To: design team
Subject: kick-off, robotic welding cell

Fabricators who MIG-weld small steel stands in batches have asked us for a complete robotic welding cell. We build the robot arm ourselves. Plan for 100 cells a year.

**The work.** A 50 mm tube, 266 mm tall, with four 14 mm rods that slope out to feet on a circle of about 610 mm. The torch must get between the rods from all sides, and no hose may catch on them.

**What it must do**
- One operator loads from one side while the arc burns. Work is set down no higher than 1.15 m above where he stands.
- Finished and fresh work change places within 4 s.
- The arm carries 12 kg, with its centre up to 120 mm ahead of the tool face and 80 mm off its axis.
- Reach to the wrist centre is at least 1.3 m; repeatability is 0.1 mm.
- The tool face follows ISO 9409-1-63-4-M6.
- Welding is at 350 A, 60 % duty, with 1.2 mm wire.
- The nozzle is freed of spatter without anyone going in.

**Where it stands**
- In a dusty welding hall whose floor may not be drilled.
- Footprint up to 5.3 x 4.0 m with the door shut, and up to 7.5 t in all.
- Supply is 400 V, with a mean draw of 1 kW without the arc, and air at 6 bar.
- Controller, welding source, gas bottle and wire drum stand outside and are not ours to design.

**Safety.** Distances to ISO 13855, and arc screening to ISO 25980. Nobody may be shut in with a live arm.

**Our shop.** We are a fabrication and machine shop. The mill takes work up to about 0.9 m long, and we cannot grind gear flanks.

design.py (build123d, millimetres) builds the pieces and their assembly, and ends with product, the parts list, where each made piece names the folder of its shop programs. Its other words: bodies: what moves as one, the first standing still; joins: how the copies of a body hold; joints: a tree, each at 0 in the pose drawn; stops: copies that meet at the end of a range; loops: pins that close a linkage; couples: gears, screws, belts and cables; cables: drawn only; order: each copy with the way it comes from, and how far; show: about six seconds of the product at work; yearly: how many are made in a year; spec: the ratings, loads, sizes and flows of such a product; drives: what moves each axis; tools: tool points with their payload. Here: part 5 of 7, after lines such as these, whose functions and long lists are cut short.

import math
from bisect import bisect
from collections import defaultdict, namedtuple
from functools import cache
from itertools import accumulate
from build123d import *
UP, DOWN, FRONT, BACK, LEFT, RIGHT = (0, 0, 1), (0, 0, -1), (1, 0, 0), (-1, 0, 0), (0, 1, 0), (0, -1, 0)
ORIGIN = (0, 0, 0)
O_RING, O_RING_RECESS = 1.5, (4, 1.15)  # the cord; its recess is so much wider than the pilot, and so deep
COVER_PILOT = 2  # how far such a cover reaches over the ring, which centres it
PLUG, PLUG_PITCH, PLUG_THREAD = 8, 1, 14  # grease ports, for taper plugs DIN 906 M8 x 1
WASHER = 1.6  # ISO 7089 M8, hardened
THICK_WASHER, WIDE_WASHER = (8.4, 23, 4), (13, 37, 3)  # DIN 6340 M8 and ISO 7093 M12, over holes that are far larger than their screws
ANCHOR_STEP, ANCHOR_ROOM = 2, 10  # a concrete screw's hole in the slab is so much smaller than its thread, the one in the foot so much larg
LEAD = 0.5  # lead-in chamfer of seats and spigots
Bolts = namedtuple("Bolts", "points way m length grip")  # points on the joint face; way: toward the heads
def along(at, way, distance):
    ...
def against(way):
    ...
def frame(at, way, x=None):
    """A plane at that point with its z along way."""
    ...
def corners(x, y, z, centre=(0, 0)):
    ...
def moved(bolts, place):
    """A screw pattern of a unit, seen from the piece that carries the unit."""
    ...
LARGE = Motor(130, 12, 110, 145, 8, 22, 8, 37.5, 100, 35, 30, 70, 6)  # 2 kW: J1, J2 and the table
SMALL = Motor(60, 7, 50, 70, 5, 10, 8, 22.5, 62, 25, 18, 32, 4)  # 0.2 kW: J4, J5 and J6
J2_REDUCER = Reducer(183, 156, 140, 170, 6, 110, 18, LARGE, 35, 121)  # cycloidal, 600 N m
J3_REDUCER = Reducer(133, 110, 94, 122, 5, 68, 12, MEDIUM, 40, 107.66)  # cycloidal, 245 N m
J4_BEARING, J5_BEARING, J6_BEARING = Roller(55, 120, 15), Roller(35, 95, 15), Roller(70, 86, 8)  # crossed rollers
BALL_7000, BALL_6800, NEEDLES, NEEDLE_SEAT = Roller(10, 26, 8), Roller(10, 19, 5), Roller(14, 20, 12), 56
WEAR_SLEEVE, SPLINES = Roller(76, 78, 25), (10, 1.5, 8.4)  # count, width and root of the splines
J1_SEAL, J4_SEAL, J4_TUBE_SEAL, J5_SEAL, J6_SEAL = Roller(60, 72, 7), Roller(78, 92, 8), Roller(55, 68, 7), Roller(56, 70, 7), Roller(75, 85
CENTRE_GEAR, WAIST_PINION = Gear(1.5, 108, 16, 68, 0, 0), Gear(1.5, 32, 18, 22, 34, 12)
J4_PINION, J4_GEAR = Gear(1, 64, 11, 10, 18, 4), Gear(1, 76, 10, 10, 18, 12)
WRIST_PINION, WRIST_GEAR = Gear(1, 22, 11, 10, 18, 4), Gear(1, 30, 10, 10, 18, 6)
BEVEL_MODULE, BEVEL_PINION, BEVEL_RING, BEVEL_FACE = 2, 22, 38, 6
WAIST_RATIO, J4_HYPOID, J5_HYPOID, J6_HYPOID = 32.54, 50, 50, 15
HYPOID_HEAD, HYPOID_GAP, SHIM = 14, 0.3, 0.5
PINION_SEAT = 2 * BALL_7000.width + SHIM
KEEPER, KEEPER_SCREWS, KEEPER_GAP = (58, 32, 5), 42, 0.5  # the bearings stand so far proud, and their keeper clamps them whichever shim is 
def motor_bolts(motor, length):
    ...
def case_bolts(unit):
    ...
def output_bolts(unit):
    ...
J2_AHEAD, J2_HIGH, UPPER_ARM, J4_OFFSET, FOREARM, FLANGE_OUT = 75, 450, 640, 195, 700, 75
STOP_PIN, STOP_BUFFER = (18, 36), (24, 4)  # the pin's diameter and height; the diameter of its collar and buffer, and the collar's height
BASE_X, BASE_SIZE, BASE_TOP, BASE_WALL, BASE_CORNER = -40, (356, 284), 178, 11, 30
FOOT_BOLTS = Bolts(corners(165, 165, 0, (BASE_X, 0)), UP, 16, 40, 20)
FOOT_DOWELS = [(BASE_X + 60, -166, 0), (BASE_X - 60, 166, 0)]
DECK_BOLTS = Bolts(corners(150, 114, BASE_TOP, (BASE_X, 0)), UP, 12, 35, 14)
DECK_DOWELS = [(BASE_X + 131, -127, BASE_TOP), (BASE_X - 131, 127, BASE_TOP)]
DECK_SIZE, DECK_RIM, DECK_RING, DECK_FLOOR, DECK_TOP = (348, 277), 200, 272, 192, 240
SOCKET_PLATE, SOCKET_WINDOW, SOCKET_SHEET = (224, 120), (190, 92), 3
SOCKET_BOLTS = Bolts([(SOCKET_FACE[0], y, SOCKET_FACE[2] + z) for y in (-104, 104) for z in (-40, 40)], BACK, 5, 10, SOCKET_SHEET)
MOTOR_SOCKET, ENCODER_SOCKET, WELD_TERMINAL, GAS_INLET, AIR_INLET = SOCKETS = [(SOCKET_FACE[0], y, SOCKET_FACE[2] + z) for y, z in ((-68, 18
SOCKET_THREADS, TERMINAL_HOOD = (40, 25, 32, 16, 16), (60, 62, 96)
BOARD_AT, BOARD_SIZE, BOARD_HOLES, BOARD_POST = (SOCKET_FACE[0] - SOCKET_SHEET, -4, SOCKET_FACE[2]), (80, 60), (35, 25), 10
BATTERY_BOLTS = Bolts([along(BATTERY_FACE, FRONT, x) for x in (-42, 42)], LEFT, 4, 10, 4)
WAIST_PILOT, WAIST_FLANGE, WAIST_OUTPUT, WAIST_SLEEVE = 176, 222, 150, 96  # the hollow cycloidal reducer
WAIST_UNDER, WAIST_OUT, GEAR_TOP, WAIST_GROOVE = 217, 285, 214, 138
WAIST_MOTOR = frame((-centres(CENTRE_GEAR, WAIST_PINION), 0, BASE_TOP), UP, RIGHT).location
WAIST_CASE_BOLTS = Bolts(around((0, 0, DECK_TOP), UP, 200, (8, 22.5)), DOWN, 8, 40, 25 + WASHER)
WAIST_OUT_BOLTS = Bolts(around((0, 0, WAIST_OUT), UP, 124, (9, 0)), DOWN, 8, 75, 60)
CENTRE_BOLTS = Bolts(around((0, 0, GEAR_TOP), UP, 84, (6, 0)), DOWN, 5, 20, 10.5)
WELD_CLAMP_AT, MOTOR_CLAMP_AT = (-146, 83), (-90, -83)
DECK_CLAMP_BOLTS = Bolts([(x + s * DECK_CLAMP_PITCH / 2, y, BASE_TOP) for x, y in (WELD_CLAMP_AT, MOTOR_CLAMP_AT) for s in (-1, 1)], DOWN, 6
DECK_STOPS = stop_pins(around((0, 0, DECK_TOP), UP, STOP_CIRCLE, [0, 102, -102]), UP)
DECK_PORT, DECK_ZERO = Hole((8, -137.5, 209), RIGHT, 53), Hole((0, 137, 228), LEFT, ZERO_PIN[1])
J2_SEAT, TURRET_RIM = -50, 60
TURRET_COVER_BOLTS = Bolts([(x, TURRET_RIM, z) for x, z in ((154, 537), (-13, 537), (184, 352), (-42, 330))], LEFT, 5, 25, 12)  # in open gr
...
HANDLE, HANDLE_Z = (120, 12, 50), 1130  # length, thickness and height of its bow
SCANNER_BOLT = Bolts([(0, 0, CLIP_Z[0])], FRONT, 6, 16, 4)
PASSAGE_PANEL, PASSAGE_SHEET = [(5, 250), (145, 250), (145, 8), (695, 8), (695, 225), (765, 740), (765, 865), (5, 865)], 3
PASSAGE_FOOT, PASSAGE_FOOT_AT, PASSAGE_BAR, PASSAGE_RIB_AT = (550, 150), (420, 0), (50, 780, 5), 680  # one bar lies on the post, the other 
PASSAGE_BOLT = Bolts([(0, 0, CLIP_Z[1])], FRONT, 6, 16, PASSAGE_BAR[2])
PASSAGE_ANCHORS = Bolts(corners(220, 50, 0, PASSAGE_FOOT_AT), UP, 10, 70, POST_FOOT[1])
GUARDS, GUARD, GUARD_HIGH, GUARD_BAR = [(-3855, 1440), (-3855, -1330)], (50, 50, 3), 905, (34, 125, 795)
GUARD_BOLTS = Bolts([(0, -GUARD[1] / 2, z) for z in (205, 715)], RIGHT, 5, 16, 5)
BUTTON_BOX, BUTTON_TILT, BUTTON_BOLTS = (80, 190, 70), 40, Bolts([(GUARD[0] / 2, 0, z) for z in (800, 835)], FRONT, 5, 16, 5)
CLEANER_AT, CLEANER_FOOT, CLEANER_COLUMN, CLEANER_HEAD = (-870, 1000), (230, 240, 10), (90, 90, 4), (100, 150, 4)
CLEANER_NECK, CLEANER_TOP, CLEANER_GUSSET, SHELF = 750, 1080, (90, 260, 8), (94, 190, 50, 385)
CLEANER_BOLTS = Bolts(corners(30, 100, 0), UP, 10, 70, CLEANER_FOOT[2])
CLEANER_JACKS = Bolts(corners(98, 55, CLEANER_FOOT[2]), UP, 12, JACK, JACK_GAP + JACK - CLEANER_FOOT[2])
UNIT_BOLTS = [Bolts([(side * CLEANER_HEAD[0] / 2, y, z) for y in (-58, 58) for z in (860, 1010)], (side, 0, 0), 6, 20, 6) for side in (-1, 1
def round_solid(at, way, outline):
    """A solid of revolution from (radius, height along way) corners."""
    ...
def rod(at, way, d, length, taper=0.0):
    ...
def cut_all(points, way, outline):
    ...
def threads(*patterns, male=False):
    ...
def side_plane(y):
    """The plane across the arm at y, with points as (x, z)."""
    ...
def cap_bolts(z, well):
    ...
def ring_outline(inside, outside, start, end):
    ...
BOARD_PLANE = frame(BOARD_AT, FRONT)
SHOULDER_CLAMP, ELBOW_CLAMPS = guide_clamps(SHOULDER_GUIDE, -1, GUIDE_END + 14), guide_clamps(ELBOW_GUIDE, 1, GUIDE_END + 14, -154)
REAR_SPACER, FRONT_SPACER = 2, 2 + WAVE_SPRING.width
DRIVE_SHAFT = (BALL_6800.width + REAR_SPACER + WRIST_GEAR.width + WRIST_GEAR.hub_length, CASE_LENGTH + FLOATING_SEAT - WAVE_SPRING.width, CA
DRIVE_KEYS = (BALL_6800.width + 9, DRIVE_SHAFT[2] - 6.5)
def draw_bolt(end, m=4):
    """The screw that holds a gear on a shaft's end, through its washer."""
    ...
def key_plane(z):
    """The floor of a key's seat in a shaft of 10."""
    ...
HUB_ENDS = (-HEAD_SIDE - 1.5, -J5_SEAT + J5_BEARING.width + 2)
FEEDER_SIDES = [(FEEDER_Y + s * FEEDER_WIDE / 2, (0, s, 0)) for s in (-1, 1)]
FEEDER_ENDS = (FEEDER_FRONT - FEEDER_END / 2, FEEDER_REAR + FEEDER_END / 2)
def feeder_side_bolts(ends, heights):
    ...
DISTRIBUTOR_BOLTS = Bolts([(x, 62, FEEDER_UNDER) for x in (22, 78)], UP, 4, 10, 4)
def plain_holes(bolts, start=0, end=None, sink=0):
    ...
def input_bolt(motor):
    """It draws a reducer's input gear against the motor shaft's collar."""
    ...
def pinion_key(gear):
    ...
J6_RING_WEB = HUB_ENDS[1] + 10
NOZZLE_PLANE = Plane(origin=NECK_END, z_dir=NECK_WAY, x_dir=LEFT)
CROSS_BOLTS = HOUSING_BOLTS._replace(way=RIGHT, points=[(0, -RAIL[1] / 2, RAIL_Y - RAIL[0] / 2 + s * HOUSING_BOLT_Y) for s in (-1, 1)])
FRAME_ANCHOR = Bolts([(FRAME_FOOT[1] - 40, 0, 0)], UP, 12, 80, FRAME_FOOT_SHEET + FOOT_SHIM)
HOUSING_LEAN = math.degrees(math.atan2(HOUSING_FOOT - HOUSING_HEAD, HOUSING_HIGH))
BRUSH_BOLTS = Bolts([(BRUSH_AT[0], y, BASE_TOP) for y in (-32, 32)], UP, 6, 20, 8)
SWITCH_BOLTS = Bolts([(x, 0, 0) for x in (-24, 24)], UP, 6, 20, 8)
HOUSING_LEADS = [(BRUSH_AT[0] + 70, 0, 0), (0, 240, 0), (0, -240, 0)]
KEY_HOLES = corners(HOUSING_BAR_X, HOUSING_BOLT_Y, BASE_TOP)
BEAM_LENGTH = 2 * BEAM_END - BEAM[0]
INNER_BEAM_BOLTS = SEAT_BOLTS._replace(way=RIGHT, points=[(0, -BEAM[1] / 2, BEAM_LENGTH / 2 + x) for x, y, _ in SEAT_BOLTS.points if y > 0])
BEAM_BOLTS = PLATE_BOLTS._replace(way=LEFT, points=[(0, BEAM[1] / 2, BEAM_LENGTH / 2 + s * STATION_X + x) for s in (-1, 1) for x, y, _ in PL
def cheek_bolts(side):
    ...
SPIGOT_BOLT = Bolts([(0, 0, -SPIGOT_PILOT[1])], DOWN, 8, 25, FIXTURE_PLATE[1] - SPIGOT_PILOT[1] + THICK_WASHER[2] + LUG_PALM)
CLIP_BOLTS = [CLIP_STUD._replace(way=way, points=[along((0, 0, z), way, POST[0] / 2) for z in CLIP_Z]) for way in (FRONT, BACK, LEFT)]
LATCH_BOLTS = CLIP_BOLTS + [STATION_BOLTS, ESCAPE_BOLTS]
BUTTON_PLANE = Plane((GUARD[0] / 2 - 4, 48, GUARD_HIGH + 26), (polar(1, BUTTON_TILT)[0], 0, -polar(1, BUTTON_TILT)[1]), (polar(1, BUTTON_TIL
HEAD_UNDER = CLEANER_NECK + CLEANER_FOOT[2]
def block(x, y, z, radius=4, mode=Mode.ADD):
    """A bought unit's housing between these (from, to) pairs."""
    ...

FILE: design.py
@cache
def make_reamer_frame():
    with BuildPart() as part:
        block((50, 56), (-68, 68), (800, 1060), 2)
        block((55, 165), (-48, 48), (1025, 1050))
        block((55, 130), (5, 48), (1049, 1075))  # the V-block for the nozzle
        block((55, 120), (-46, 46), (790, 802))
        add(round_solid((100, 0, 0), UP, [(0, 645), (18, 645), (18, 680), (27, 686), (27, 791), (0, 791)]))  # the air motor
        cut_all([(105, -12, 1025)], UP, ring_outline(0, 30, 0, 25))
        plain_holes(UNIT_BOLTS[1])
    return part.part


@cache
def make_reamer_slide():
    with BuildPart() as part:
        block((56, 158), (-46, 46), (828, 955), 6)
        block((57, 157), (-45, 45), (954, 958), 5)  # the seam under its hood
        block((56, 158), (-46, 46), (957, 1020), 6)
        add(rod((105, -12, 1019), UP, 15, 21))  # the cutter, drawn back
    return part.part


@cache
def make_reamer_valve():
    with BuildPart() as part:
        block((56, 152), (-48, 48), (802, 828))
    return part.part


@cache
def make_wire_cutter():
    with BuildPart() as part:
        block((158, 218), (-30, 60), (735, 850))
    return part.part


@cache
def make_bottle():
    with BuildPart() as part:
        block((-40, 40), (-40, 40), (0, 135), 10)
        add(round_solid((0, 0, 134), UP, [(0, 0), (32, 0), (24, 12), (24, 32), (0, 32)]))
    return part.part


# ======================================================================== the slab, with its cable ducts
# The anchors' holes are drilled on site through the feet, once frame, posts and stands are set up: no pattern has to meet another.

POSTS_AT = ([(x, -FENCE_Y, 0) for x in FENCE_X] + [(x, FENCE_Y, 180) for x in FENCE_X] + [(0, s * FENCE_MID, 90) for s in (-1, 1)] + [(FENCE_X[1], s * FENCE_INNER, -90) for s in (1, -1)])
LATCH_AT = (FENCE_X[2], FENCE_Y)
FEET_AT = [Location((x, s * (RAIL_Y - RAIL[0] / 2 + 5), 0), (0, 0, s * 90)) for x in FEET_X for s in (-1, 1)]
SCANNERS_AT = [frame((FENCE_X[1], s * (FENCE_INNER - POST[0] / 2), 0), UP, (0, -s, 0)).location for s in (1, -1)]  # on the wing posts' inner faces, x toward the table
ANCHORS = ([moved(POST_BOLTS, Pos(*p[:2])) for p in POSTS_AT + GUARDS] + [moved(FRAME_ANCHOR, at) for at in FEET_AT] + [moved(CLEANER_BOLTS, Pos(*CLEANER_AT))]
           + [moved(PASSAGE_ANCHORS, at) for at in SCANNERS_AT])
DUCTS = [(TABLE_X, 0), (GUARDS[0][0] + 48, GUARDS[0][1] + 110), (GUARDS[1][0] + 20, GUARDS[1][1] - 190), (FENCE_X[2] + 40, FENCE_Y - 110), (CLEANER_AT[0] + 150, CLEANER_AT[1] + 60),
         (FENCE_X[2] + 30, FENCE_Y + 110), *[(FENCE_X[1] + 35, s * (FENCE_INNER - 110)) for s in (1, -1)]]
DUCT = (50, 90)


@cache
def make_slab():
    with BuildPart() as part:
        block(SLAB_X, (-SLAB_WIDE / 2, SLAB_WIDE / 2), (-SLAB_THICK, 0), 0)
        add([round_solid(p, UP, ring_outline(0, b.m - ANCHOR_STEP, b.grip - b.length - ANCHOR_ROOM, 0)) for b in ANCHORS for p in b.points] + [rod((*p, 0), DOWN, *DUCT) for p in DUCTS], mode=Mode.SUBTRACT)
    return part.part


# ======================================================================== where each copy goes, in the order of assembly

Link, Toggle = namedtuple("Link", "body place"), namedtuple("Toggle", "link handle arm")
PLACES, BODIES, JOINS, COUPLES, SPINDLES, DRIVES, TOGGLES = defaultdict(list), defaultdict(list), [], [], [], [], []
HERE = Location()


def last(piece, back=0):
    return f"{piece}-{len(PLACES[piece]) - back}"


def point(link, at=ORIGIN):
    return [round(v, 4) for v in (link.place * Pos(*at)).position]


def heading(link, way):
    return [round(v, 6) for v in (Location(ORIGIN, link.place.orientation) * Pos(*way)).position]


def facing(at, way, x=None):
    return frame(at, way, x).location


def inside(link, place, body=None):
    return Link(body or link.body, link.place * place)


def put(link, piece, *places, way=UP, travel=150, on=(), by="press"):
    """Places copies of a piece on a link, joined to the copies on; gives their step of the order."""
    copies = []
    for at in places or [HERE]:
        PLACES[piece].append(link.place * at)
        copies.append(last(piece))
        JOINS.extend([copies[-1], other, by] for other in ([on] if isinstance(on, str) else on))
    BODIES[link.body] += copies
    return {"put": copies, "from": heading(link, way), "travel": travel}


def round_corners(step, *moves):
    """The step's copies come by these further moves, counted from their place outward."""
    return {"put": step["put"], "path": [along(ORIGIN, step["from"], step["travel"]), *moves]}


def together(*steps):
    return {**steps[0], "put": [copy for step in steps for copy in step["put"]]}


def group(name, steps, link, way=UP, travel=300):
    return [{"group": name, "steps": steps}, {"put": ["@" + name], "from": heading(link, way), "travel": travel}]


def screws(link, bolts):
    seats = [facing(along(p, bolts.way, bolts.grip), bolts.way) for p in bolts.points]
    return put(link, f"Screw M{bolts.m}x{bolts.length} with nylon patch", *seats, way=bolts.way, travel=bolts.length + 2)


def studs(link, bolts, which=slice(None), buffered=True):
    """Stop pins; of two that meet, one wears a buffer."""
    steps = []
    for at in (facing(p, bolts.way) for p in bolts.points[which]):
        steps.append(put(link, "Stop pin", at, way=bolts.way, travel=bolts.length + 2))
        steps += [put(link, "Stop buffer", at, way=bolts.way, travel=STOP_PIN[1], on=last("Stop pin"))] if buffered else []
    return steps


def washed_screws(link, bolts, washer="Washer M8", thick=WASHER):
    return [put(link, washer, *[facing(along(p, bolts.way, bolts.grip - thick), bolts.way) for p in bolts.points], way=bolts.way, travel=50), screws(link, bolts)]


def anchors(link, bolts):
    return put(link, f"Anchor {bolts.m}x{bolts.length}", *[Pos(*along(p, UP, bolts.grip)) for p in bolts.points], travel=bolts.length + 2)

def levelling_screws(link, bolts):
    steps = [put(link, "Nut M12", *[Pos(*p) for p in bolts.points], travel=20)]
    for way in (BACK, FRONT):
        step = put(link, "Levelling screw", *[Pos(*along(p, UP, bolts.grip)) for p in bolts.points if p[0] * way[0] > 0], travel=bolts.length + 2)
        steps.append(round_corners(step, along(ORIGIN, way, 100)))
    return steps


def slotted_shims(link, bolts):
    """Their slots open inward, so that they can be changed from outside."""
    return put(link, "Slotted shim", *[facing(p, UP, BACK if p[1] > 0 else FRONT) for p in bolts.points], travel=10)


def plugs(link, *ports):
    return [put(link, "Grease plug", facing(at, way), way=way, travel=PLUG + 2) for at, way, _ in ports]


def clamps(link, bolts, run, piece="Cable clamp"):
    """The harness's clamps; it runs through them along run."""
    return [put(link, piece, *[facing(p, bolts.way, tuple(Vector(bolts.way).cross(Vector(run)))) for p in bolts.points], way=bolts.way, travel=20), screws(link, bolts)]


def rivet_nuts(link, bolts, into):
    return put(link, f"Rivet nut M{bolts.m}", *[facing(p, bolts.way) for p in bolts.points], way=bolts.way, travel=20, on=into, by="crimp")


def o_ring(link, d, at=ORIGIN, way=UP):
    """In its recess under the face at that point, which looks along way."""
    return put(link, f"O-ring {d}", facing(along(at, way, -O_RING_RECESS[1] / 2), way), way=way, travel=8)


def dowels(link, size, points, way, into, deep, apart=False):
    """A round dowel and a diamond pin that is turned toward it, pressed so deep into the last copy of into, or into the last two."""
    to = tuple(Vector(*points[0]) - Vector(*points[1]))
    return together(*[put(link, f"{kind} {size}", facing(along(p, way, -deep), way, to), way=way, travel=20, on=last(into, back)) for kind, p, back in zip(("Dowel", "Diamond pin"), points, (apart, 0))])


def large_dowels(link, points, into, apart=False):
    return dowels(link, "8x24", points, UP, into, 13, apart)


def small_dowels(link, points, way, into, length=18):
    return dowels(link, f"5x{length}", points, way, into, 9)


def lugs(link, bolts, *toward, piece="Cable lug"):
    """Cable lugs under the screws of a pattern."""
    return [put(link, piece, *[facing(along(p, bolts.way, bolts.grip - LUG_PALM), bolts.way, x) for p, x in zip(bolts.points, toward)], way=bolts.way, travel=30), screws(link, bolts)]


def glands(link, piece, d, points, way, wall):
    """Fittings through a wall, from its face at these points, and their locknuts."""
    return [put(link, piece, *[facing(p, way) for p in points], way=way, travel=20),
            put(link, f"Locknut {d}", *[facing(along(p, way, -wall), against(way)) for p in points], way=against(way), travel=10)]


def spindle(body, on, link, way=UP, at=ORIGIN):
    """A shaft that turns freely in the body on."""
    SPINDLES.append({"name": body, "type": "hinge", "on": on, "moves": body, "at": point(link, at), "axis": heading(link, way)})


def couple(follows, drive, ratio, follower, driver, **more):
    COUPLES.append({"follows": follows, "drive": drive, "ratio": ratio, "between": [follower, driver], **more})


def bearing(shaft, housing, name, at, way=UP, travel=60):
    """Both rings of a bearing: the inner turns with the shaft."""
    return together(put(shaft, name + " inner", at, way=way, travel=travel), put(shaft._replace(body=housing), name + " outer", at))


def meshed(place, gear, mate, to):
    """How far a mate at the point to is turned about z to mesh with the gear at place, which is given in the same frame."""
    x, y, _ = Vector(*to) - place.position
    toward, own = math.degrees(math.atan2(y, x)), math.degrees(math.atan2(*tuple(Plane(place).x_dir)[1::-1]))
    return toward + 180 + 180 / mate.teeth - (own - toward) * gear.teeth / mate.teeth


def gear_on(shaft, piece, gear, start, m=4, length=None):
    """A gear slid onto its key, with the washer and screw that hold it."""
    top, bolts = start + gear.hub_length + gear.width, draw_bolt(start + gear.hub_length + gear.width - 0.5, m)
    return [put(shaft, piece, Pos(0, 0, start), travel=40), put(shaft, f"Washer M{m}", Pos(0, 0, top), travel=10), screws(shaft, bolts._replace(length=length or bolts.length))]


def motor_on(link, place, motor, size, body, turn=0, screw=16, travel=60):
    """A servo motor and its four screws; gives its rotor's link and the steps."""
    fixed, rotor = inside(link, place), inside(link, place * Rot(0, 0, turn), body)
    parts = [put(fixed, f"{size} {part}", way=DOWN, travel=travel) for part in ("stator", "brake", "encoder")] + [put(rotor, f"{size} rotor")]
    spindle(body, link.body, rotor)
    return rotor, together(*parts), screws(fixed, motor_bolts(motor, screw))


def drive(joint, size, rated, peak, speed, **more):
    DRIVES.append({"joint": joint, "by": [last(f"{size} stator"), last(f"{size} rotor")], "rated": rated, "peak": peak, "speed": speed, "brake": True, **more})


def waist_drive(fixed, turning, joint, piece, port, stop, stops, liner=None):
    """The hollow drive under the turret and under the table, built upside down on the piece that it turns."""
    sun = fixed._replace(body=joint + " input")
    steps = [put(turning, piece), *studs(turning, stop, buffered=False), *plugs(turning, port)]
    steps += [put(turning, liner, way=DOWN, travel=60, on=last(piece))] if liner else []
    steps += [put(turning, "Waist seal", Pos(0, 0, WAIST_OUT), way=DOWN, travel=150, on=last(piece)),
              *group(joint + " reducer", [together(put(turning, "Waist reducer output"), put(fixed, "Waist reducer case"), put(sun, "Waist reducer input")),
                                          o_ring(turning, WAIST_GROOVE, (0, 0, WAIST_OUT))], fixed, DOWN, 150), screws(turning, WAIST_OUT_BOLTS),
              put(sun, "Centre gear", way=DOWN), screws(sun, CENTRE_BOLTS)]
    steps += group(joint + " deck", [put(fixed, "Deck"), put(fixed, "Waist tube", on=last("Deck")), *studs(fixed, DECK_STOPS, stops), *plugs(fixed, DECK_PORT), o_ring(fixed, WAIST_PILOT, (0, 0, DECK_TOP))], fixed, DOWN)
    steps += [*washed_screws(fixed, WAIST_CASE_BOLTS), o_ring(fixed, LARGE.pilot, WAIST_MOTOR.position, DOWN)]
    rotor, motor, bolts = motor_on(fixed, WAIST_MOTOR, LARGE, "Large", joint + " rotor", meshed(HERE, CENTRE_GEAR, WAIST_PINION, WAIST_MOTOR.position) + 90, 25)
    steps += group(joint + " motor", [motor, *gear_on(rotor, "Waist pinion", WAIST_PINION, LARGE.collar, 6)], fixed, DOWN, 200) + [bolts]
    spindle(sun.body, fixed.body, sun)
    couple(sun.body, joint, WAIST_RATIO, last("Waist reducer input"), last("Waist reducer output"), unit=True)
    couple(rotor.body, sun.body, -CENTRE_GEAR.teeth / WAIST_PINION.teeth, last("Waist pinion"), last("Centre gear"))
    return steps


def cycloidal(fixed, output, place, unit, joint, size, screw, sign):
    """The reducer of J2 or J3; its input gear is drawn onto the motor's shaft and goes in with it."""
    case, seat = inside(fixed, place), place * Pos(0, 0, -unit.motor_at) * Rot(0, 0, 180)
    rotor, motor, bolts = motor_on(fixed, seat, unit.motor, size, joint + " rotor", screw=screw)
    reducer = together(put(case, joint + " reducer case"), put(case._replace(body=output), joint + " reducer output"))
    geared = group(joint + " motor", [motor, put(rotor, joint + " reducer input", travel=40), screws(rotor, input_bolt(unit.motor))], case, DOWN, 260)
    couple(rotor.body, joint, sign * unit.ratio, last(joint + " reducer input"), last(joint + " reducer output"), unit=True)
    return [o_ring(case, unit.pilot), reducer, screws(case, case_bolts(unit)), o_ring(case, unit.motor.pilot, (0, 0, -unit.motor_at), DOWN), *geared, bolts]


def keys(shaft, piece, *heights):
    return put(shaft, "Key", *[key_plane(z).location for z in heights], way=FRONT, travel=2.5, on=last(piece))


def hypoid_pinion(shaft, housing, casting, piece, gear):
    """A hypoid pinion with its pair of bearings, pushed through a needle bearing onto the shim that sets its mesh."""
    steps = [put(shaft, piece)] + [bearing(shaft, housing, "Bearing 7000", Pos(0, 0, -k * BALL_7000.width)) for k in (2, 1)] + [keys(shaft, piece, pinion_key(gear))]
    spindle(shaft.body, housing, shaft)
    seat = shaft._replace(body=housing)
    return [put(seat, "Needle bearing", Pos(0, 0, LEAD - NEEDLE_SEAT), travel=90, on=last(casting)), put(seat, "Shim", Pos(0, 0, -PINION_SEAT), travel=50), *group(shaft.body, steps, shaft, UP, 130)]


def keeper(link, bolts):
    (a, b), way = bolts.points, bolts.way
    middle = tuple((Vector(*a) + Vector(*b)) / 2)
    return [put(link, "Bearing keeper", facing(along(middle, way, KEEPER_GAP), way, tuple(Vector(*a) - Vector(*b))), way=way, travel=40), screws(link, bolts)]


CELL = Link("cell", Pos(0, 0, SLAB_THICK))
BASE = inside(CELL, Location((PEDESTAL_X + BASE_X, 0, MOUNT_HIGH), (0, 0, 180)))
TURRET = inside(BASE, HERE, "turret")
SWIVEL = inside(TURRET, facing(RING_BOLT.points[0], BACK, UP), "hoist ring")
ARM = inside(BASE, Pos(J2_AHEAD, 0, J2_HIGH), "upper arm")
ELBOW = inside(ARM, Pos(0, 0, UPPER_ARM), "elbow")
FORE = inside(ELBOW, Pos(0, 0, J4_OFFSET), "forearm")
WRIST = inside(FORE, Pos(FOREARM, 0, 0))
HEAD, FLANGE = inside(WRIST, HERE, "wrist head"), inside(WRIST, HERE, "flange")
TABLE_DRIVE = inside(CELL, Pos(TABLE_X, 0, TABLE_DRIVE_Z))
TABLE = inside(CELL, Pos(TABLE_X, 0, 0), "table")
DOOR = inside(CELL, Location((FENCE_X[3] - POST[0] / 2 - HINGE_OUT, FENCE_Y, 0), (0, 0, 180 - DOOR_OPEN)), "door")
LATCH = inside(CELL, Location((*LATCH_AT, 0), (0, 0, 180)))


def floor_frame():
    middle, inner, weld = RAIL_UNDER + RAIL[1] / 2, RAIL_Y - RAIL[0] / 2, dict(by="weld", travel=200)
    steps = [put(CELL, "Frame rail", *[facing((RAIL_X[0], s * RAIL_Y, middle), FRONT) for s in (-1, 1)])]
    rails = {-1: last("Frame rail", 1), 1: last("Frame rail")}
    steps.append(put(CELL, "Frame cross", *[facing((x, -inner, middle), LEFT) for x in CROSS_X], on=rails.values(), **weld))
    for s in (-1, 1):
        cross = inside(CELL, facing((TABLE_X + s * HOUSING_BAR_X, -inner, middle), LEFT))
        steps += [put(cross, "Housing cross", way=RIGHT, on=rails.values(), **weld), rivet_nuts(cross, CROSS_BOLTS, last("Housing cross"))]
    for s, rail in rails.items():
        steps += [put(CELL, "Rail end", facing((x, s * RAIL_Y, middle), way), way=way, on=rail, **weld) for x, way in zip(RAIL_X, (BACK, FRONT))]
        steps.append(put(CELL, "Frame foot", *[at for at in FEET_AT if at.position.Y * s > 0], way=DOWN, on=rail, **weld))
        steps.append(put(CELL, "Pedestal pad", Location((PEDESTAL_X, s * RAIL_Y, RAIL_TOP), (0, 0, 90 - 90 * s)), on=rail, **weld))
    return [put(CELL, "Foot shim", *FEET_AT, travel=10)] + group("floor frame", steps, CELL) + [anchors(CELL, moved(FRAME_ANCHOR, at)) for at in FEET_AT]


def table_housing():
    weld, ends = dict(by="weld", travel=200), (TABLE_X - HOUSING_LENGTH / 2, TABLE_X + HOUSING_LENGTH / 2 - HOUSING_SHEET)
    steps = [put(TABLE_DRIVE, "Housing top")]
    for s, piece, x in zip((-1, 1), ("Housing end", "Housing back"), ends):
        steps += [put(CELL, piece, facing((x, 0, HOUSING_UNDER), FRONT), way=DOWN, on=last("Housing top"), **weld),
                  put(CELL, "Housing bar", Pos(TABLE_X + s * HOUSING_BAR_X, 0, HOUSING_UNDER), way=DOWN, on=last(piece), **weld)]
    for s in (-1, 1):
        at = Pos(TABLE_X, s * (HOUSING_FOOT - HOUSING_SHEET), HOUSING_UNDER) * Rot(0, 0, 90 + 90 * s) * Rot(90 - HOUSING_LEAN, 0, 0)
        steps.append(put(CELL, "Housing side", at, way=(0, s, 0), on=[last("Housing top"), last("Housing end"), last("Housing back")], **weld))
    washers = [round_corners(put(CELL, "Wide washer M12", Pos(x, y, z + HOUSING_BOLTS.grip - WIDE_WASHER[2]), travel=20), (TABLE_X - x, -y, 0), along(ORIGIN, UP, HOUSING_HIGH + 50))
               for x, y, z in HOUSING_BOLTS.points]  # through the opening for the motor
    return [slotted_shims(CELL, HOUSING_BOLTS), *group("housing", steps, CELL), *washers, screws(CELL, HOUSING_BOLTS),
            put(TABLE_DRIVE, "Blanking plug", *[Pos(*p) for p in KEY_HOLES], travel=20, on=last("Housing top"))]


def tube_corner(size):
    """From a square tube's axis to its round corner."""
    return (size[0] / 2 - 2 * size[2]) * math.sqrt(2) + 2 * size[2]


def pedestal():
    link, corner = inside(CELL, Pos(PEDESTAL_X, 0, 0)), tube_corner(COLUMN)
    steps = [put(link, "Pedestal base", Pos(0, 0, COLUMN_UNDER - PEDESTAL_BASE[2])), put(link, "Pedestal column", Pos(0, 0, COLUMN_UNDER), on=last("Pedestal base"), by="weld"),
             put(link, "Pedestal gusset", *[Rot(0, 0, 45 + 90 * k) * facing((corner, GUSSET[2] / 2, COLUMN_UNDER), RIGHT) for k in range(4)], travel=620, on=[last("Pedestal base"), last("Pedestal column")], by="weld"),
             put(link, "Pedestal strap", *[facing((0, -COLUMN[1] / 2, z), RIGHT) for z in STRAP_Z], way=RIGHT, travel=30, on=last("Pedestal column"), by="weld"),
             put(link, "Pedestal top", Pos(0, 0, MOUNT_HIGH - PEDESTAL_TOP[2]), on=last("Pedestal column"), by="weld")]
    return [large_dowels(link, PEDESTAL_DOWELS, "Pedestal pad", apart=True), slotted_shims(link, PEDESTAL_BOLTS), *group("pedestal", steps, link), *levelling_screws(link, JACK_BOLTS), screws(link, PEDESTAL_BOLTS)]


def station(x):
    """A fixture plate with its locators, clamps and workpiece."""
    link = inside(TABLE, Pos(x, 0, TABLE_TOP))
    steps = [put(link, "Fixture plate", Pos(0, 0, -FIXTURE_PLATE[1])), put(link, "Fixture spigot"),
             put(link, "Thick washer M8", facing((0, 0, -FIXTURE_PLATE[1]), DOWN), way=DOWN, travel=10), *lugs(link, SPIGOT_BOLT, BACK if x > 0 else FRONT)]
    diagonals = [inside(link, Rot(0, 0, 45 + 90 * k)) for k in range(4)]
    for leg in diagonals:
        steps += [put(leg, "Fixture blade"), *washed_screws(leg, BLADE_BOLTS)]
        for s in (-1, 1):
            steps += [put(leg, "Fixture cheek", side_plane(s * (BLADE + CHEEK) / 2 + CHEEK / 2).location, way=(0, s, 0), travel=20), screws(leg, cheek_bolts(s))]
    steps.append(put(link, "Workpiece", travel=200))
    for leg in diagonals:
        toggle = Toggle(*(leg._replace(body=f"clamp {part} {len(TOGGLES) + 1}") for part in Toggle._fields))
        steps += [together(put(leg, "Toggle clamp base"), *[put(body_, f"Toggle clamp {part}") for part, body_ in toggle._asdict().items()], put(toggle.arm, "Toggle clamp pad")), screws(leg, CLAMP_BOLTS)]
        TOGGLES.append(toggle)
    return group(f"station {len(PLACES['Workpiece'])}", steps, link) + [put(link, "Sunk screw M8x25", *[Pos(u, v, 0) for u, v, _ in PLATE_BOLTS.points], travel=27)]


def turntable():
    hub, middle, weld = TABLE_DRIVE._replace(body=TABLE.body), BEAM_TOP - BEAM[1] / 2, dict(by="weld", travel=100)
    steps = [large_dowels(TABLE_DRIVE, DECK_DOWELS, "Housing top"), *group("table drive", waist_drive(TABLE_DRIVE, hub, "table", "Table hub", HUB_PORT, TABLE_STOP, slice(1, 3)), TABLE_DRIVE), screws(TABLE_DRIVE, DECK_BOLTS)]
    drive("table", "Large", 490, 1225, 60)
    steps.append(put(TABLE_DRIVE, "Grommet", *[Pos(x, y, BASE_TOP) for x, y, _ in HOUSING_LEADS], travel=30, on=last("Housing top")))
    back = inside(CELL, facing((TABLE_X + HOUSING_LENGTH / 2 - HOUSING_SHEET, 0, HOUSING_UNDER), FRONT))
    steps += [put(TABLE_DRIVE, "Brush holder"), screws(TABLE_DRIVE, BRUSH_BOLTS), put(TABLE_DRIVE, "Lock washer", Pos(*EARTH_BOLT.points[0]), travel=10), *lugs(TABLE_DRIVE, EARTH_BOLT, BACK, piece="Earth lug"),
              put(back, "Housing hatch", Pos(0, 0, HOUSING_SHEET), travel=30), screws(back, HATCH_BOLTS)]
    for at in SWITCHES_AT:
        steps += [put(TABLE_DRIVE, "Position switch", Pos(*at, BASE_TOP)), screws(TABLE_DRIVE, moved(SWITCH_BOLTS, Pos(*at, BASE_TOP)))]
    centre = inside(TABLE, Pos(0, 0, CENTRE_UNDER))
    beam = [put(TABLE, "Beam end", *[facing((x, BEAM_Y[0] - BEAM[0] / 2, middle), LEFT) for x in (-BEAM_END, BEAM_END)])]
    outer, inner = ("Outer beam", BEAM_BOLTS), ("Inner beam", INNER_BEAM_BOLTS)
    rows = [(inside(TABLE, facing((-BEAM_LENGTH / 2, y, middle), FRONT)), *kind) for y, kind in zip(BEAM_Y, (outer, inner, inner, outer))]
    beam += [put(link, piece, way=LEFT, on=beam[0]["put"], **weld) for link, piece, _ in rows]
    beams = [step["put"][0] for step in beam[1:]]
    beam += [put(TABLE, "Beam tie", *[facing((x, y + BEAM[0] / 2, middle), LEFT) for x in (-BEAM_TIE, BEAM_TIE)], on=beams[k:k + 2], **weld) for k, y in enumerate(BEAM_Y[:3])]
    half, under, top = (SCREEN_WIDE - SCREEN_TUBE[1]) / 2, BEAM_TOP + SCREEN_TUBE[1] / 2, SCREEN_TOP - SCREEN_TUBE[1] / 2
    beam.append(put(TABLE, "Screen rail", facing((0, -half, under), LEFT, BACK), on=beams, **weld))
    beam.append(put(TABLE, "Screen skirt", *[facing((-SCREEN_SKIRT[2] / 2, s * SKIRT_Y, BEAM_TOP - SCREEN_SKIRT[1] / 2), FRONT) for s in (-1, 1)], way=DOWN, on=last("Screen rail"), **weld))
    beam.append(put(TABLE, "Screen stile", facing((0, -half, under), UP), facing((0, half, under), UP, BACK), on=last("Screen rail"), **weld))
    beam.append(put(TABLE, "Screen", facing((-SCREEN_SHEET / 2, 0, (under + top) / 2), FRONT), way=FRONT, on=[last("Screen rail"), *beam[-1]["put"]], **weld))
    beam.append(put(TABLE, "Screen rail", facing((0, -half, top), LEFT), on=[last("Screen"), *beam[-2]["put"]], **weld))
    beam += [rivet_nuts(link, bolts, copy) for (link, _, bolts), copy in zip(rows, beams)]
    beam += [put(centre, "Centre plate", way=DOWN), *washed_screws(centre, SEAT_BOLTS, "Thick washer M8", THICK_WASHER[2])]
    beam += [put(centre, "Return ring", way=DOWN), screws(centre, SLIP_RING_BOLTS), screws(centre, FLAG), *lugs(centre, RETURN_BOLTS, BACK, FRONT)]
    return steps + [large_dowels(centre, HUB_DOWELS, "Table hub")] + group("table beam", beam, TABLE) + [screws(centre, HUB_BOLTS), *station(-STATION_X), *station(STATION_X)]


def arm_base():
    plane = inside(BASE, BOARD_PLANE.location)
    panel_ = [put(BASE, "Socket plate"), put(plane, "Standoff", *[Pos(*p) for p in corners(*BOARD_HOLES, 0)], way=DOWN, travel=12, on=last("Socket plate")),
              put(plane, "Battery board", Pos(0, 0, BOARD_POST), travel=20), screws(plane, Bolts(corners(*BOARD_HOLES, BOARD_POST), UP, 3, 6, 1.6))]
    for piece, d, at in zip(("Motor socket", "Encoder socket", "Weld terminal", "Gland 16", "Gland 16"), SOCKET_THREADS, SOCKETS):
        panel_ += glands(BASE, piece, d, [along(at, BACK, SOCKET_SHEET)], BACK, SOCKET_SHEET)
    steps = [large_dowels(BASE, FOOT_DOWELS, "Pedestal top"), put(BASE, "Base"), screws(BASE, FOOT_BOLTS), large_dowels(BASE, DECK_DOWELS, "Base")]
    waist_ = waist_drive(BASE, TURRET, "J1", "Turret", TURRET_PORT, TURRET_STOP, slice(1), "Waist liner")
    waist_ += [put(BASE, piece, Pos(*at), way=DOWN, travel=30) for piece, at in (("Weld lead clamp", WELD_CLAMP_AT), ("Motor lead clamp", MOTOR_CLAMP_AT))] + [screws(BASE, DECK_CLAMP_BOLTS)]
    steps += [*group("waist", waist_, BASE), screws(BASE, DECK_BOLTS)]
    drive("J1", "Large", 490, 1225, 260)
    return steps + [*group("socket plate", panel_, BASE, BACK, 60), screws(BASE, SOCKET_BOLTS), put(BASE, "Battery box", way=LEFT), screws(BASE, BATTERY_BOLTS)]


def shoulder():
    steps = cycloidal(TURRET, ARM.body, J2_CASE, J2_REDUCER, "J2", "Large", 25, 1)
    drive("J2", "Large", 600, 1500, 240)
    steps += [*studs(TURRET, J2_STOPS), *plugs(TURRET, *J2_PORTS), together(put(SWIVEL._replace(body=TURRET.body), "Hoist ring bolt", travel=20), put(SWIVEL, "Hoist ring")),
              put(TURRET, "Harness gland", way=RIGHT, travel=30), screws(TURRET, GLAND_BOLTS), *clamps(TURRET, J2_CLAMP, UP, "J2 lead clamp"),
              put(TURRET, "Turret cover", way=LEFT), screws(TURRET, TURRET_COVER_BOLTS),
              put(TURRET, "Shoulder guide", SHOULDER_GUIDE.location, way=RIGHT, travel=30), screws(TURRET, SHOULDER_GUIDE_BOLTS), *clamps(TURRET, SHOULDER_CLAMP, RIGHT)]
    arm = [put(ARM, "Upper arm"), *studs(ARM, ARM_STOPS, buffered=False), screws(ARM, ARM_PLUGS), *clamps(ARM, ARM_CLAMPS, UP)]
    return steps + group("upper arm", arm, ARM, RIGHT, 300) + hub_screws(0, "J2 cap")


def hub_screws(hub, cap):
    z, unit, well = ARM_HUBS[hub]
    return [*washed_screws(ARM, moved(output_bolts(unit), facing((0, J2_SEAT, z), RIGHT))), put(ARM, cap, way=RIGHT, travel=20), screws(ARM, cap_bolts(z, well))]


def elbow():
    steps = [put(ELBOW, "Elbow casing"), *cycloidal(ELBOW, ARM.body, J3_CASE, J3_REDUCER, "J3", "Medium", 20, 1), *studs(ELBOW, J3_STOPS), *plugs(ELBOW, *J3_PORTS, J4_PORT)]
    drive("J3", "Medium", 245, 612, 260)
    steps += [put(ELBOW, "J3 cover", way=LEFT), screws(ELBOW, J3_COVER_BOLTS), put(ELBOW, "Short grommet", Pos(*J3_LEADS), travel=20, on=last("J3 cover"))]
    ring = facing((J4_FRONT - J4_BEARING.width, 0, 0), FRONT)
    seal = [put(ELBOW, "J4 seal ring"), put(ELBOW, "J4 seal", facing((J4_ROOT - 2 - J4_SEAL.width, 0, J4_OFFSET), FRONT), way=FRONT, travel=20, on=last("J4 seal ring"))]
    steps += [bearing(FORE, ELBOW.body, "J4 bearing", ring, FRONT), o_ring(ELBOW, J4_BEARING.outside, (J4_FRONT - COVER_PILOT, 0, J4_OFFSET), FRONT), *group("J4 seal ring", seal, ELBOW, FRONT, 60), screws(ELBOW, J4_RING_BOLTS),
              *group("J4 ring gear", [put(FORE, "J4 ring gear", on=last("J4 bearing inner")), put(FORE, "J4 ring shim", ring * Pos(0, 0, -SHIM), way=FRONT, travel=20)], FORE, BACK, 150)]
    shaft = inside(ELBOW, facing(along(J4_SHAFT, LEFT, KEEPER_GAP), LEFT, BACK), "J4 pinion")
    motor_at = (J4_MOTOR.inverse() * facing(J4_SHAFT, LEFT, BACK)).inverse().position
    rotor, motor, bolts = motor_on(ELBOW, J4_MOTOR, SMALL, "Small", "J4 rotor", meshed(HERE, J4_GEAR, J4_PINION, motor_at))
    steps += [*hypoid_pinion(shaft, ELBOW.body, "Elbow casing", "J4 hypoid pinion", J4_GEAR), *keeper(ELBOW, J4_KEEPER_BOLTS), small_dowels(ELBOW, J4_DOWELS, LEFT, "Elbow casing")]
    steps += group("J4 motor", [put(ELBOW, "J4 motor plate"), o_ring(ELBOW, SMALL.pilot, J4_MOTOR.position, RIGHT), motor, bolts, *gear_on(rotor, "J4 pinion", J4_PINION, SMALL.collar),
                                put(ELBOW, "J4 motor cover", way=RIGHT), screws(ELBOW, SHROUD_BOLTS)], ELBOW, LEFT, 160)
    steps += [screws(ELBOW, J4_PLATE_BOLTS), *gear_on(shaft, "J4 gear", J4_GEAR, 0), put(ELBOW, "J4 cover", way=LEFT, travel=60), screws(ELBOW, J4_COVER_BOLTS), *plugs(ELBOW, J4_COVER_PORT),
              put(ELBOW, "Elbow guide", ELBOW_GUIDE.location, way=RIGHT, travel=30), screws(ELBOW, ELBOW_GUIDE_BOLTS), *clamps(ELBOW, ELBOW_CLAMPS, LEFT)]
    couple(shaft.body, "J4", J4_HYPOID, last("J4 hypoid pinion"), last("J4 ring gear"), unit=True)
    couple(rotor.body, shaft.body, -J4_GEAR.teeth / J4_PINION.teeth, last("J4 pinion"), last("J4 gear"))
    drive("J4", "Small", 27, 80, 430)
    return group("elbow", steps, ELBOW, LEFT, 300) + hub_screws(1, "J3 cap")

def wrist_head():
    """Flange and bevel gears in the head, on the hub that J5 turns; a shim behind each gear sets their backlash."""
    bevel, seat = inside(HEAD, facing(ORIGIN, RIGHT) * Rot(0, 0, 180 / BEVEL_PINION), "bevel shaft"), facing((HEAD_FRONT - J6_BEARING.width, 0, 0), FRONT)
    retainer = [put(HEAD, "Flange retainer"), put(HEAD, "J6 seal", facing((RETAINER_FRONT - J6_SEAL.width, 0, 0), FRONT), way=FRONT, travel=20, on=last("Flange retainer"))]
    flange = [put(FLANGE, "Tool flange"), *group("retainer", retainer, HEAD, BACK, 40), bearing(FLANGE, HEAD.body, "J6 bearing", seat, BACK),
              *group("bevel ring", [put(FLANGE, "Bevel ring"), put(FLANGE, "Bevel ring shim", seat * Pos(0, 0, -SHIM), way=FRONT, travel=10)], FLANGE, BACK, 40), screws(FLANGE, BEVEL_BOLTS)]
    hub = [put(HEAD, "Wrist hub"), bearing(bevel, HEAD.body, "Bearing 7000", Pos(0, 0, HUB_ENDS[1] - BALL_7000.width)), put(bevel, "Spacer tube", Pos(0, 0, HUB_ENDS[0] + BALL_7000.width), way=DOWN, travel=40),
           bearing(bevel, HEAD.body, "Bearing 7000", Pos(0, 0, HUB_ENDS[0]), DOWN), *group("bevel pinion", [put(bevel, "Bevel pinion"), put(bevel, "Shaft shim", Pos(0, 0, HUB_ENDS[0] - SHIM), travel=60)], bevel, DOWN, 80)]
    spindle(bevel.body, HEAD.body, bevel)
    couple(bevel.body, "J6", -BEVEL_RING / BEVEL_PINION, last("Bevel pinion"), last("Bevel ring"))
    return bevel, [put(HEAD, "Wrist head"), *plugs(HEAD, HEAD_PORT), put(HEAD, "Wrist liner", way=FRONT, travel=60, on=last("Wrist head")),
                   put(HEAD, "Wrist bush", facing((LINER_REAR, 0, 0), BACK), way=BACK, travel=WRIST_BUSH[2] + 10, on=last("Wrist liner")), *group("flange", flange, HEAD, FRONT, 80), screws(HEAD, RETAINER_BOLTS),
                   put(FLANGE, "Liner seal", facing((LINER_SEAT, 0, 0), FRONT), way=FRONT, travel=20, on=last("Tool flange")), *group("wrist hub", hub, HEAD, RIGHT, 80), screws(HEAD, HEAD_BOLTS)]


def wrist():
    bevel, head = wrist_head()
    steps = [put(WRIST, "Wrist arm"), *plugs(WRIST, WRIST_PORT), put(WRIST, "J5 seal", facing((0, J5_SEAT, 0), LEFT), way=RIGHT, travel=80, on=last("Wrist arm")),
             bearing(HEAD, WRIST.body, "J5 bearing", facing((0, J5_SEAT, 0), RIGHT), RIGHT, 80), screws(WRIST, J5_OUTER_BOLTS), *group("wrist head", head, HEAD, LEFT, 100),
             put(HEAD, "J5 ring shim", facing((0, J5_SEAT - J5_BEARING.width, 0), RIGHT), way=RIGHT, travel=60), put(HEAD, "J5 ring gear", way=RIGHT, travel=60), screws(HEAD, J5_INNER_BOLTS),
             put(bevel, "Shaft shim", Pos(0, 0, HUB_ENDS[1]), travel=60), put(bevel, "J6 ring gear", travel=60), put(bevel, "Washer M4", Pos(0, 0, J6_RING_WEB), travel=10), screws(bevel, draw_bolt(J6_RING_WEB - 0.5))]
    # the spur gears' turns, seen along the forearm
    j5_turn = meshed(Pos(*J5_SHAFT), WRIST_GEAR, WRIST_PINION, J5_MOTOR_AT)
    shaft_turn = meshed(Pos(*J6_SHAFT), WRIST_GEAR, WRIST_PINION, DRIVE_SHAFT_AT)
    j6_turn = meshed(Pos(*DRIVE_SHAFT_AT) * Rot(0, 0, shaft_turn), WRIST_GEAR, WRIST_PINION, J6_MOTOR_AT)
    j5, j6 = (inside(WRIST, facing((GEAR_FLOOR - KEEPER_GAP, *at), BACK), name) for at, name in ((J5_SHAFT, "J5 pinion"), (J6_SHAFT, "J6 pinion")))
    for shaft, piece, bolts in zip((j5, j6), ("J5 hypoid pinion", "J6 hypoid pinion"), WRIST_KEEPER_BOLTS):
        steps += hypoid_pinion(shaft, WRIST.body, "Wrist arm", piece, WRIST_GEAR) + keeper(WRIST, bolts)
    steps += [*gear_on(j5, "Wrist gear", WRIST_GEAR, 0), *gear_on(j6, "Wrist gear", WRIST_GEAR, 0), small_dowels(WRIST, WRIST_DOWELS, BACK, "Wrist arm", 28)]
    couple(j5.body, "J5", J5_HYPOID, last("J5 hypoid pinion"), last("J5 ring gear"), unit=True)
    couple(j6.body, bevel.body, J6_HYPOID, last("J6 hypoid pinion"), last("J6 ring gear"), unit=True)
    ratio = WRIST_GEAR.teeth / WRIST_PINION.teeth

    rotor, motor, bolts = motor_on(WRIST, J5_MOTOR, SMALL, "Small", "J5 rotor", j5_turn - 180)
    motors = [put(WRIST, "Motor plate"), o_ring(WRIST, SMALL.pilot, J5_MOTOR.position, BACK), motor, bolts, *gear_on(rotor, "Wrist pinion", WRIST_PINION, SMALL.collar)]
    couple(rotor.body, j5.body, ratio, last("Wrist pinion"), last("Wrist gear", 1))
    drive("J5", "Small", 30, 85, 450)
    shaft, (rear, front, _) = inside(WRIST, facing((REAR_PLATE_AT - BALL_6800.width, *DRIVE_SHAFT_AT), FRONT) * Rot(0, 0, shaft_turn), "drive shaft"), DRIVE_SHAFT
    case = [put(WRIST, "J6 gear case"), *plugs(WRIST, CASE_PORT), small_dowels(WRIST, CASE_DOWELS, FRONT, "J6 gear case"), small_dowels(WRIST, REAR_DOWELS, BACK, "J6 gear case")]
    geared = [put(shaft, "Drive shaft"), keys(shaft, "Drive shaft", DRIVE_KEYS[0]), put(shaft, "Wrist gear", facing((0, 0, rear), DOWN), way=DOWN, travel=40), put(shaft, "Spacer", Pos(0, 0, BALL_6800.width), way=DOWN, travel=20)]
    motors += [put(shaft._replace(body=WRIST.body), "Wave spring", Pos(0, 0, front + BALL_6800.width), way=DOWN, travel=160), bearing(shaft, WRIST.body, "Bearing 6800", Pos(0, 0, front), DOWN, 160),
               *group("J6 gear case", case, WRIST, BACK, 160), screws(WRIST, CASE_BOLTS), *group("drive shaft", geared, shaft, DOWN, 180),
               put(shaft, "Long spacer", Pos(0, 0, front + BALL_6800.width), travel=30), keys(shaft, "Drive shaft", DRIVE_KEYS[1]), *gear_on(shaft, "Wrist pinion", WRIST_PINION, front + BALL_6800.width + FRONT_SPACER, length=10)]
    spindle(shaft.body, WRIST.body, shaft)
    couple(shaft.body, j6.body, ratio, last("Wrist pinion"), last("Wrist gear", 1))
    rotor, motor, bolts = motor_on(WRIST, J6_MOTOR, SMALL, "Small", "J6 rotor", j6_turn - 90, J6_MOTOR_BOLTS.length)
    motors += [*group("rear plate", [put(WRIST, "Rear plate"), bearing(shaft, WRIST.body, "Bearing 6800", HERE), o_ring(WRIST, SMALL.pilot, J6_MOTOR.position, BACK)], WRIST, BACK, 60),
               *group("J6 motor", [motor, *gear_on(rotor, "Wrist pinion", WRIST_PINION, SMALL.collar)], WRIST, BACK, 60), bolts]
    couple(rotor.body, shaft.body, -ratio, last("Wrist pinion"), last("Wrist gear"))
    drive("J6", "Small", 20, 55, 720, **{"with": "J5"})
    return steps + group("wrist motors", motors, WRIST, BACK, 60)


def forearm():
    sleeve = facing((J4_ROOT + 1 - WEAR_SLEEVE.width, 0, 0), FRONT)
    steps = [put(FORE, "Forearm"), put(FORE, "Wear sleeve", sleeve, way=BACK, travel=50, on=last("Forearm")), screws(FORE, FOREARM_PLUG), *group("wrist", wrist(), WRIST, FRONT, 320)]
    for way in (UP, DOWN):  # the wrist's screws are laid into their pockets from above and from below
        step = screws(WRIST, WRIST_BOLTS._replace(points=[p for p in WRIST_BOLTS.points if p[2] * way[2] > 0]))
        steps.append(round_corners(step, along(ORIGIN, way, 40)))
    lid = [put(FORE, "Forearm cover"), put(FORE, "Wrist lead clamp", way=LEFT, travel=20), screws(FORE, WRIST_CLAMP_BOLTS)]
    steps += [o_ring(WRIST, WRIST_CAVITY, (0, WRIST_FAR, 0), RIGHT), put(WRIST, "Wrist cover", way=RIGHT, travel=20), screws(WRIST, WRIST_COVER_BOLTS), *plugs(WRIST, COVER_PORT),
              *group("forearm cover", lid, FORE, RIGHT, 30), screws(FORE, FOREARM_COVER_BOLTS)]
    cover = [put(ELBOW, "J4 rear cover"), put(ELBOW, "J4 tube seal", facing((J4_REAR - J4_REAR_COVER + J4_TUBE_SEAL.width, 0, J4_OFFSET), BACK), way=BACK, travel=20, on=last("J4 rear cover"))]
    return [*group("forearm", steps, FORE, FRONT, 100), put(FORE, "J4 tube", way=BACK), screws(FORE, FOREARM_BOLTS), o_ring(ELBOW, J4_RING + 6, (J4_REAR, 0, J4_OFFSET), BACK),
            *group("J4 rear cover", cover, ELBOW, BACK, 40), put(FORE, "Cable bush", facing((J4_TUBE_END, 0, 0), BACK), way=BACK, travel=J4_BUSH[2] + 20, on=last("J4 tube"))]


def feeder():
    roll, (front, rear) = ELBOW._replace(body="feed roll"), FEEDER_ENDS

    def end(piece, x, way, ports):
        steps = [put(ELBOW, piece)]
        for fitting, d, places in [("Gland 20", 20, FEEDER_GLANDS), *ports]:
            steps += glands(ELBOW, fitting, d, [(x + way[0] * FEEDER_END / 2, *p) for p in places], way, FEEDER_END)
        return group(piece, steps, ELBOW, way, 40) + [screws(ELBOW, bolts) for bolts in feeder_side_bolts([x], FEEDER_SIDE_SCREWS[:1])]

    steps = [put(ELBOW, "Feeder tray"), together(put(ELBOW, "Wire drive"), put(roll, "Feed roll")),
             *end("Feeder front", front, FRONT, [("Gland 16", 16, [FEEDER_GAS, FEEDER_AIR, FEEDER_WATER]), ("Feeder socket", 16, [FEEDER_SOCKET]), ("Gland 32", FEEDER_INLET_THREAD, [FEEDER_INLET])]),
             *end("Feeder rear", rear, BACK, [("Gland 16", 16, [FEEDER_GAS]), ("Wire inlet", 16, [FEED_ROLL[1:]])]), put(ELBOW, "Feeder cover", travel=200),
             *[put(ELBOW, "Feeder side", side_plane(y + FEEDER_SHEET * (way == RIGHT)).location, way=way, travel=20) for y, way in FEEDER_SIDES], *[screws(ELBOW, bolts) for bolts in feeder_side_bolts(FEEDER_ENDS, FEEDER_SIDE_SCREWS[1:])]]
    spindle(roll.body, ELBOW.body, roll, LEFT, along(FEED_ROLL, DOWN, 20.6))
    DRIVES.append({"joint": roll.body, "by": [last("Wire drive"), last("Feed roll")], "rated": 3, "peak": 6, "speed": 1200, "brake": False})
    return [put(ELBOW, "Feeder bracket", way=BACK), screws(ELBOW, J4_REAR_BOLTS), put(ELBOW, "Distributor"), screws(ELBOW, DISTRIBUTOR_BOLTS), *group("feeder", steps, ELBOW), screws(ELBOW, FEEDER_BOLTS)]


def torch():
    ahead = dict(way=FRONT, travel=60)
    return [put(FLANGE, "Dowel 6x12", facing(along(TOOL_PIN, BACK, 7), FRONT), on=last("Tool flange"), **ahead), put(FLANGE, "Torch insulator", **ahead),
            together(put(FLANGE, "Torch mount", **ahead), put(FLANGE, "Torch air pipe")),
            put(FLANGE, "Screw bush", *[facing(along(p, FRONT, TOOL_BOLTS.grip), FRONT) for p in TOOL_BOLTS.points], way=FRONT, travel=110), screws(FLANGE, TOOL_BOLTS),
            together(*[put(FLANGE, piece, **ahead) for piece in ("Torch body", "Torch nut", "Swan neck")], *[put(FLANGE, piece, NOZZLE_PLANE.location) for piece in ("Gas nozzle", "Contact tip")])]


def cleaner():
    link, weld = inside(CELL, Pos(*CLEANER_AT)), dict(by="weld")
    side, (width, _, _, high) = CLEANER_COLUMN[0] / 2, SHELF
    stand = [put(link, "Cleaner foot"), put(link, "Cleaner column", Pos(0, 0, CLEANER_FOOT[2]), on=last("Cleaner foot"), **weld),
             put(link, "Cleaner gusset", *[Rot(0, 0, 45 + 90 * k) * facing((tube_corner(CLEANER_COLUMN), CLEANER_GUSSET[2] / 2, CLEANER_FOOT[2]), RIGHT) for k in range(4)], travel=760,
                 on=[last("Cleaner foot"), last("Cleaner column")], **weld),
             put(link, "Bottle shelf", Pos(-side - width / 2, 0, high), way=BACK, on=last("Cleaner column"), **weld), put(link, "Cleaner plate", Pos(0, 0, CLEANER_NECK), on=last("Cleaner column"), **weld),
             put(link, "Cleaner head", Pos(0, 0, HEAD_UNDER), on=last("Cleaner plate"), **weld), put(link, "Cleaner plate", Pos(0, 0, CLEANER_TOP), on=last("Cleaner head"), **weld)]
    stand += [rivet_nuts(link, bolts, last("Cleaner head")) for bolts in UNIT_BOLTS]
    steps = group("cleaner stand", stand, link) + [*levelling_screws(link, CLEANER_JACKS), anchors(link, CLEANER_BOLTS)]
    for pieces, bolts in zip((("Sprayer bracket", "Sprayer", "Sprayer collar"), ("Reamer frame", "Reamer slide", "Reamer valve", "Wire cutter")), UNIT_BOLTS):
        steps += [together(*[put(link, piece, way=bolts.way) for piece in pieces]), screws(link, bolts)]
    return steps + [put(link, piece, Pos(-side - width / 2, y, high + 3), travel=70, on=last("Bottle shelf"), by="rests") for piece, y in (("Yellow bottle", -46), ("Grey bottle", 46))]


def column(link, foot, piece, cap, high, nuts):
    """A post on its foot, with its rivet nuts, anchored and capped."""
    steps = [put(link, foot), put(link, piece, Pos(0, 0, POST_FOOT[1]), on=last(foot), by="weld"), put(link, cap, Pos(0, 0, high - POST_CAP), travel=20, on=last(piece))]
    return group(last(piece), steps + [rivet_nuts(link, bolts, last(piece)) for bolts in nuts], link) + [anchors(link, POST_BOLTS)]


def clips(at, way):
    """The places on a post's face that looks along way."""
    return [facing(along((*at, z), way, POST[0] / 2), UP, way) for z in CLIP_Z]


def post_box(bolts, piece, *controls):
    """A switch box on the latch post, with its controls at these heights over its middle."""
    link = inside(LATCH, facing(tuple(sum(pair) / 2 for pair in zip(*bolts.points)), bolts.way))
    return [together(put(link, piece, travel=30), *[put(link, control, Pos(0, y, POST_BOX[1])) for control, y in controls]), screws(LATCH, bolts)]


def passage_panel(link):
    """The welded panel between a wing post and the table's housing; it is lowered beside the table, slid in under it, and set sideways against the post."""
    (width, high, _), weld = PASSAGE_BAR, dict(by="weld", travel=100)
    steps = [put(link, "Passage foot"), put(link, "Passage panel", side_plane(PASSAGE_SHEET / 2).location, on=last("Passage foot"), **weld),
             put(link, "Passage bar", facing((0, 0, CLIP_Z[1] + 20 - high / 2), FRONT), way=BACK, on=last("Passage panel"), **weld),
             put(link, "Passage bar", facing((PASSAGE_RIB_AT, (PASSAGE_SHEET + width) / 2, POST_FOOT[1] + high / 2), FRONT), way=LEFT, on=[last("Passage panel"), last("Passage foot")], **weld)]
    built, step = group(last("Passage panel"), steps, link, LEFT, 170)  # past the post's foot, and short of the floor frame's
    step = round_corners(step, along(ORIGIN, heading(link, BACK), 110), along(ORIGIN, UP, FENCE_HIGH))
    return [built, step, screws(link, PASSAGE_BOLT), anchors(link, PASSAGE_ANCHORS)]


def safeguards():
    steps = [put(DOOR, "Door handle", facing((HINGE_OUT + 2 + DOOR_WIDE, 0, HANDLE_Z), UP, BACK), way=FRONT, travel=80, on=last("Door"), by="clamp"),
             *post_box(STATION_BOLTS, "Door station", ("Door stop button", 70), ("Door reset button", 5), ("Lock-out knob", -60)), *post_box(ESCAPE_BOLTS, "Escape box", ("Escape button", 0))]
    for at in SCANNERS_AT:
        link = inside(CELL, at)
        steps += [together(put(link, "Scanner", way=FRONT, travel=40), put(link, "Scanner window")), screws(link, SCANNER_BOLT), *passage_panel(link)]
    return steps


def fence():
    steps, high = [], sum(PANEL_Z) / 2
    for x, y, turn in POSTS_AT:
        piece, nuts = ("Latch post", LATCH_BOLTS) if (x, y) == LATCH_AT else ("Fence post", CLIP_BOLTS)
        steps += column(inside(CELL, Location((x, y, 0), (0, 0, turn))), "Post foot", piece, "Post cap", FENCE_HIGH, nuts)
    spans = [((a, y), (b, y), piece) for y in (-FENCE_Y, FENCE_Y) for a, b, piece in zip(FENCE_X, FENCE_X[1:], ("Wide panel", "Narrow panel") * 2) if (a, y) != LATCH_AT]
    spans += [((0, a), (0, b), piece) for a, b, piece in ((-FENCE_Y, -FENCE_MID, "Rear panel"), (-FENCE_MID, FENCE_MID, "Wide panel"), (FENCE_MID, FENCE_Y, "Rear panel"))]
    spans += [((FENCE_X[1], s * FENCE_INNER), (FENCE_X[1], s * FENCE_Y), "Wing panel") for s in (-1, 1)]
    for a, b, piece in spans:
        way = tuple((Vector(*b) - Vector(*a)).normalized())
        jaws_ = [put(CELL, "Panel clamp", *clips(at, w), way=w, travel=16) for at, w in ((a, way), (b, against(way)))]
        plane = Plane(((a[0] + b[0]) / 2, (a[1] + b[1]) / 2, high), way, Vector(way).cross(Vector(UP))).offset(-PANEL_THICK / 2)
        steps += jaws_ + [put(CELL, piece, plane.location, travel=FENCE_HIGH, on=jaws_[0]["put"] + jaws_[1]["put"], by="clamp")]
    steps += [put(CELL, "Panel clamp", *clips((FENCE_X[0], y), BACK), way=BACK, travel=16) for y in (-FENCE_Y, FENCE_Y)]
    hinges = together(put(CELL, "Hinge knuckle", *clips((FENCE_X[3], FENCE_Y), BACK), way=BACK, travel=16), put(DOOR, "Hinge leaf", *[Pos(0, 0, z) for z in CLIP_Z]))
    steps += [hinges, put(DOOR, "Door", facing((HINGE_OUT + 2 + DOOR_WIDE / 2, PANEL_THICK / 2, high), RIGHT), travel=FENCE_HIGH, on=hinges["put"][3:], by="clamp"),
              put(DOOR, "Door magnet", *[facing((HINGE_OUT + 2 + DOOR_WIDE, 0, z), UP, BACK) for z in CLIP_Z], way=FRONT, travel=30, on=last("Door"), by="clamp"),
              put(CELL, "Door switch", *clips(LATCH_AT, FRONT), way=FRONT, travel=16)]
    for at, turn in zip(GUARDS, (0, 180)):
        link = inside(CELL, Location((*at, 0), (0, 0, turn)))
        steps += column(link, "Guard foot", "Guard column", "Guard cap", GUARD_HIGH, (GUARD_BOLTS, BUTTON_BOLTS))
        brackets = put(link, "Bar bracket", *[Pos(p[0], 0, p[2]) * Rot(0, turn, 0) for p in GUARD_BOLTS.points], way=RIGHT, travel=60)
        bar = Pos(0, 0, sum(GUARD_BAR[1:]) / 2)
        steps += [brackets, screws(link, GUARD_BOLTS), put(link, "Light bar", bar * Rot(0, turn, 0) * bar.inverse(), travel=GUARD_HIGH, on=brackets["put"], by="clamp")]
    lid = BUTTON_PLANE.offset(BUTTON_BOX[2] / 2).location
    buttons = [put(link, piece, lid * Pos(0, y, BUTTON_BOX[2] / 2)) for piece, y in (("White button", -66), ("Green button", -24), ("Red button", 18), ("Stop button", 64))]
    return steps + [together(put(link, "Button box", way=FRONT), put(link, "Button lid", lid), *buttons), screws(link, BUTTON_BOLTS)]


ORDER = [put(CELL, "Slab"), *floor_frame(), *table_housing(), *pedestal(), *turntable(), *arm_base(), *shoulder(), *elbow(), *forearm(), *feeder(), *torch(), *cleaner(), *fence(), *safeguards()]


# ======================================================================== the pieces

YELLOW, DARK, GREY, LIGHT, BLACK, ORANGE = "#e3dc14 paint", "#3b3b3d paint", "#85868a paint", "#b9babd paint", "#141414 paint", "#f0540e paint"
STEEL, GEAR_STEEL, ALLOY, CAST_ALLOY = "mild steel S235", "case-hardening steel 16MnCr5", "aluminium 6061-T6", "aluminium A356"


def made(material, finish, *names):
    return {name: {"folder": name.lower().replace(" ", "_"), "material": material, "finish": finish} for name in names}


def bought(name, material, finish, grams=None, **more):
    return {"bought": name, "material": material, "finish": finish, **({"grams": grams} if grams else {}), **more}


def unit(name, material, parts):
    """The parts of one bought unit: name: (finish, grams) and their screw patterns."""
    return {part: bought(name, material, finish, grams, **({"threads": threads(*patterns)} if patterns else {})) for part, (finish, grams, *patterns) in parts.items()}


def servo(size, motor, rating, brake, grams):
    shares = (("stator", "#1c1c1e paint", 0.6), ("rotor", "steel", 0.2, draw_bolt(motor.end, motor.draw)), ("brake", "#1c1c1e paint", 0.15), ("encoder", "#c0281e plastic", 0.05))
    return unit(f"AC servo motor 200 V {rating} with 24 V {brake} Nm brake, thermal protector and absolute encoder", "steel C45", {f"{size} {part}": (finish, round(grams * share), *more) for part, finish, share, *more in shares})


def rings(piece, name, grams):
    return unit(name, "bearing steel 100Cr6", {f"{piece} inner": ("steel", round(grams * 0.4)), f"{piece} outer": ("steel", round(grams * 0.6))})


def hypoid(joint, ratio, gear, grams):  # rings are drawn to the roots of their teeth, and pinions to the tips
    return unit(f"{joint} hypoid reducer set {ratio}:1, lapped pair", GEAR_STEEL, {f"{joint} ring gear": ("steel", grams), f"{joint} hypoid pinion": ("steel", 90, draw_bolt(gear.hub_length + gear.width - 0.5))})


def stud(bolts):
    return {"threads": threads(bolts._replace(points=[ORIGIN]), male=True)}
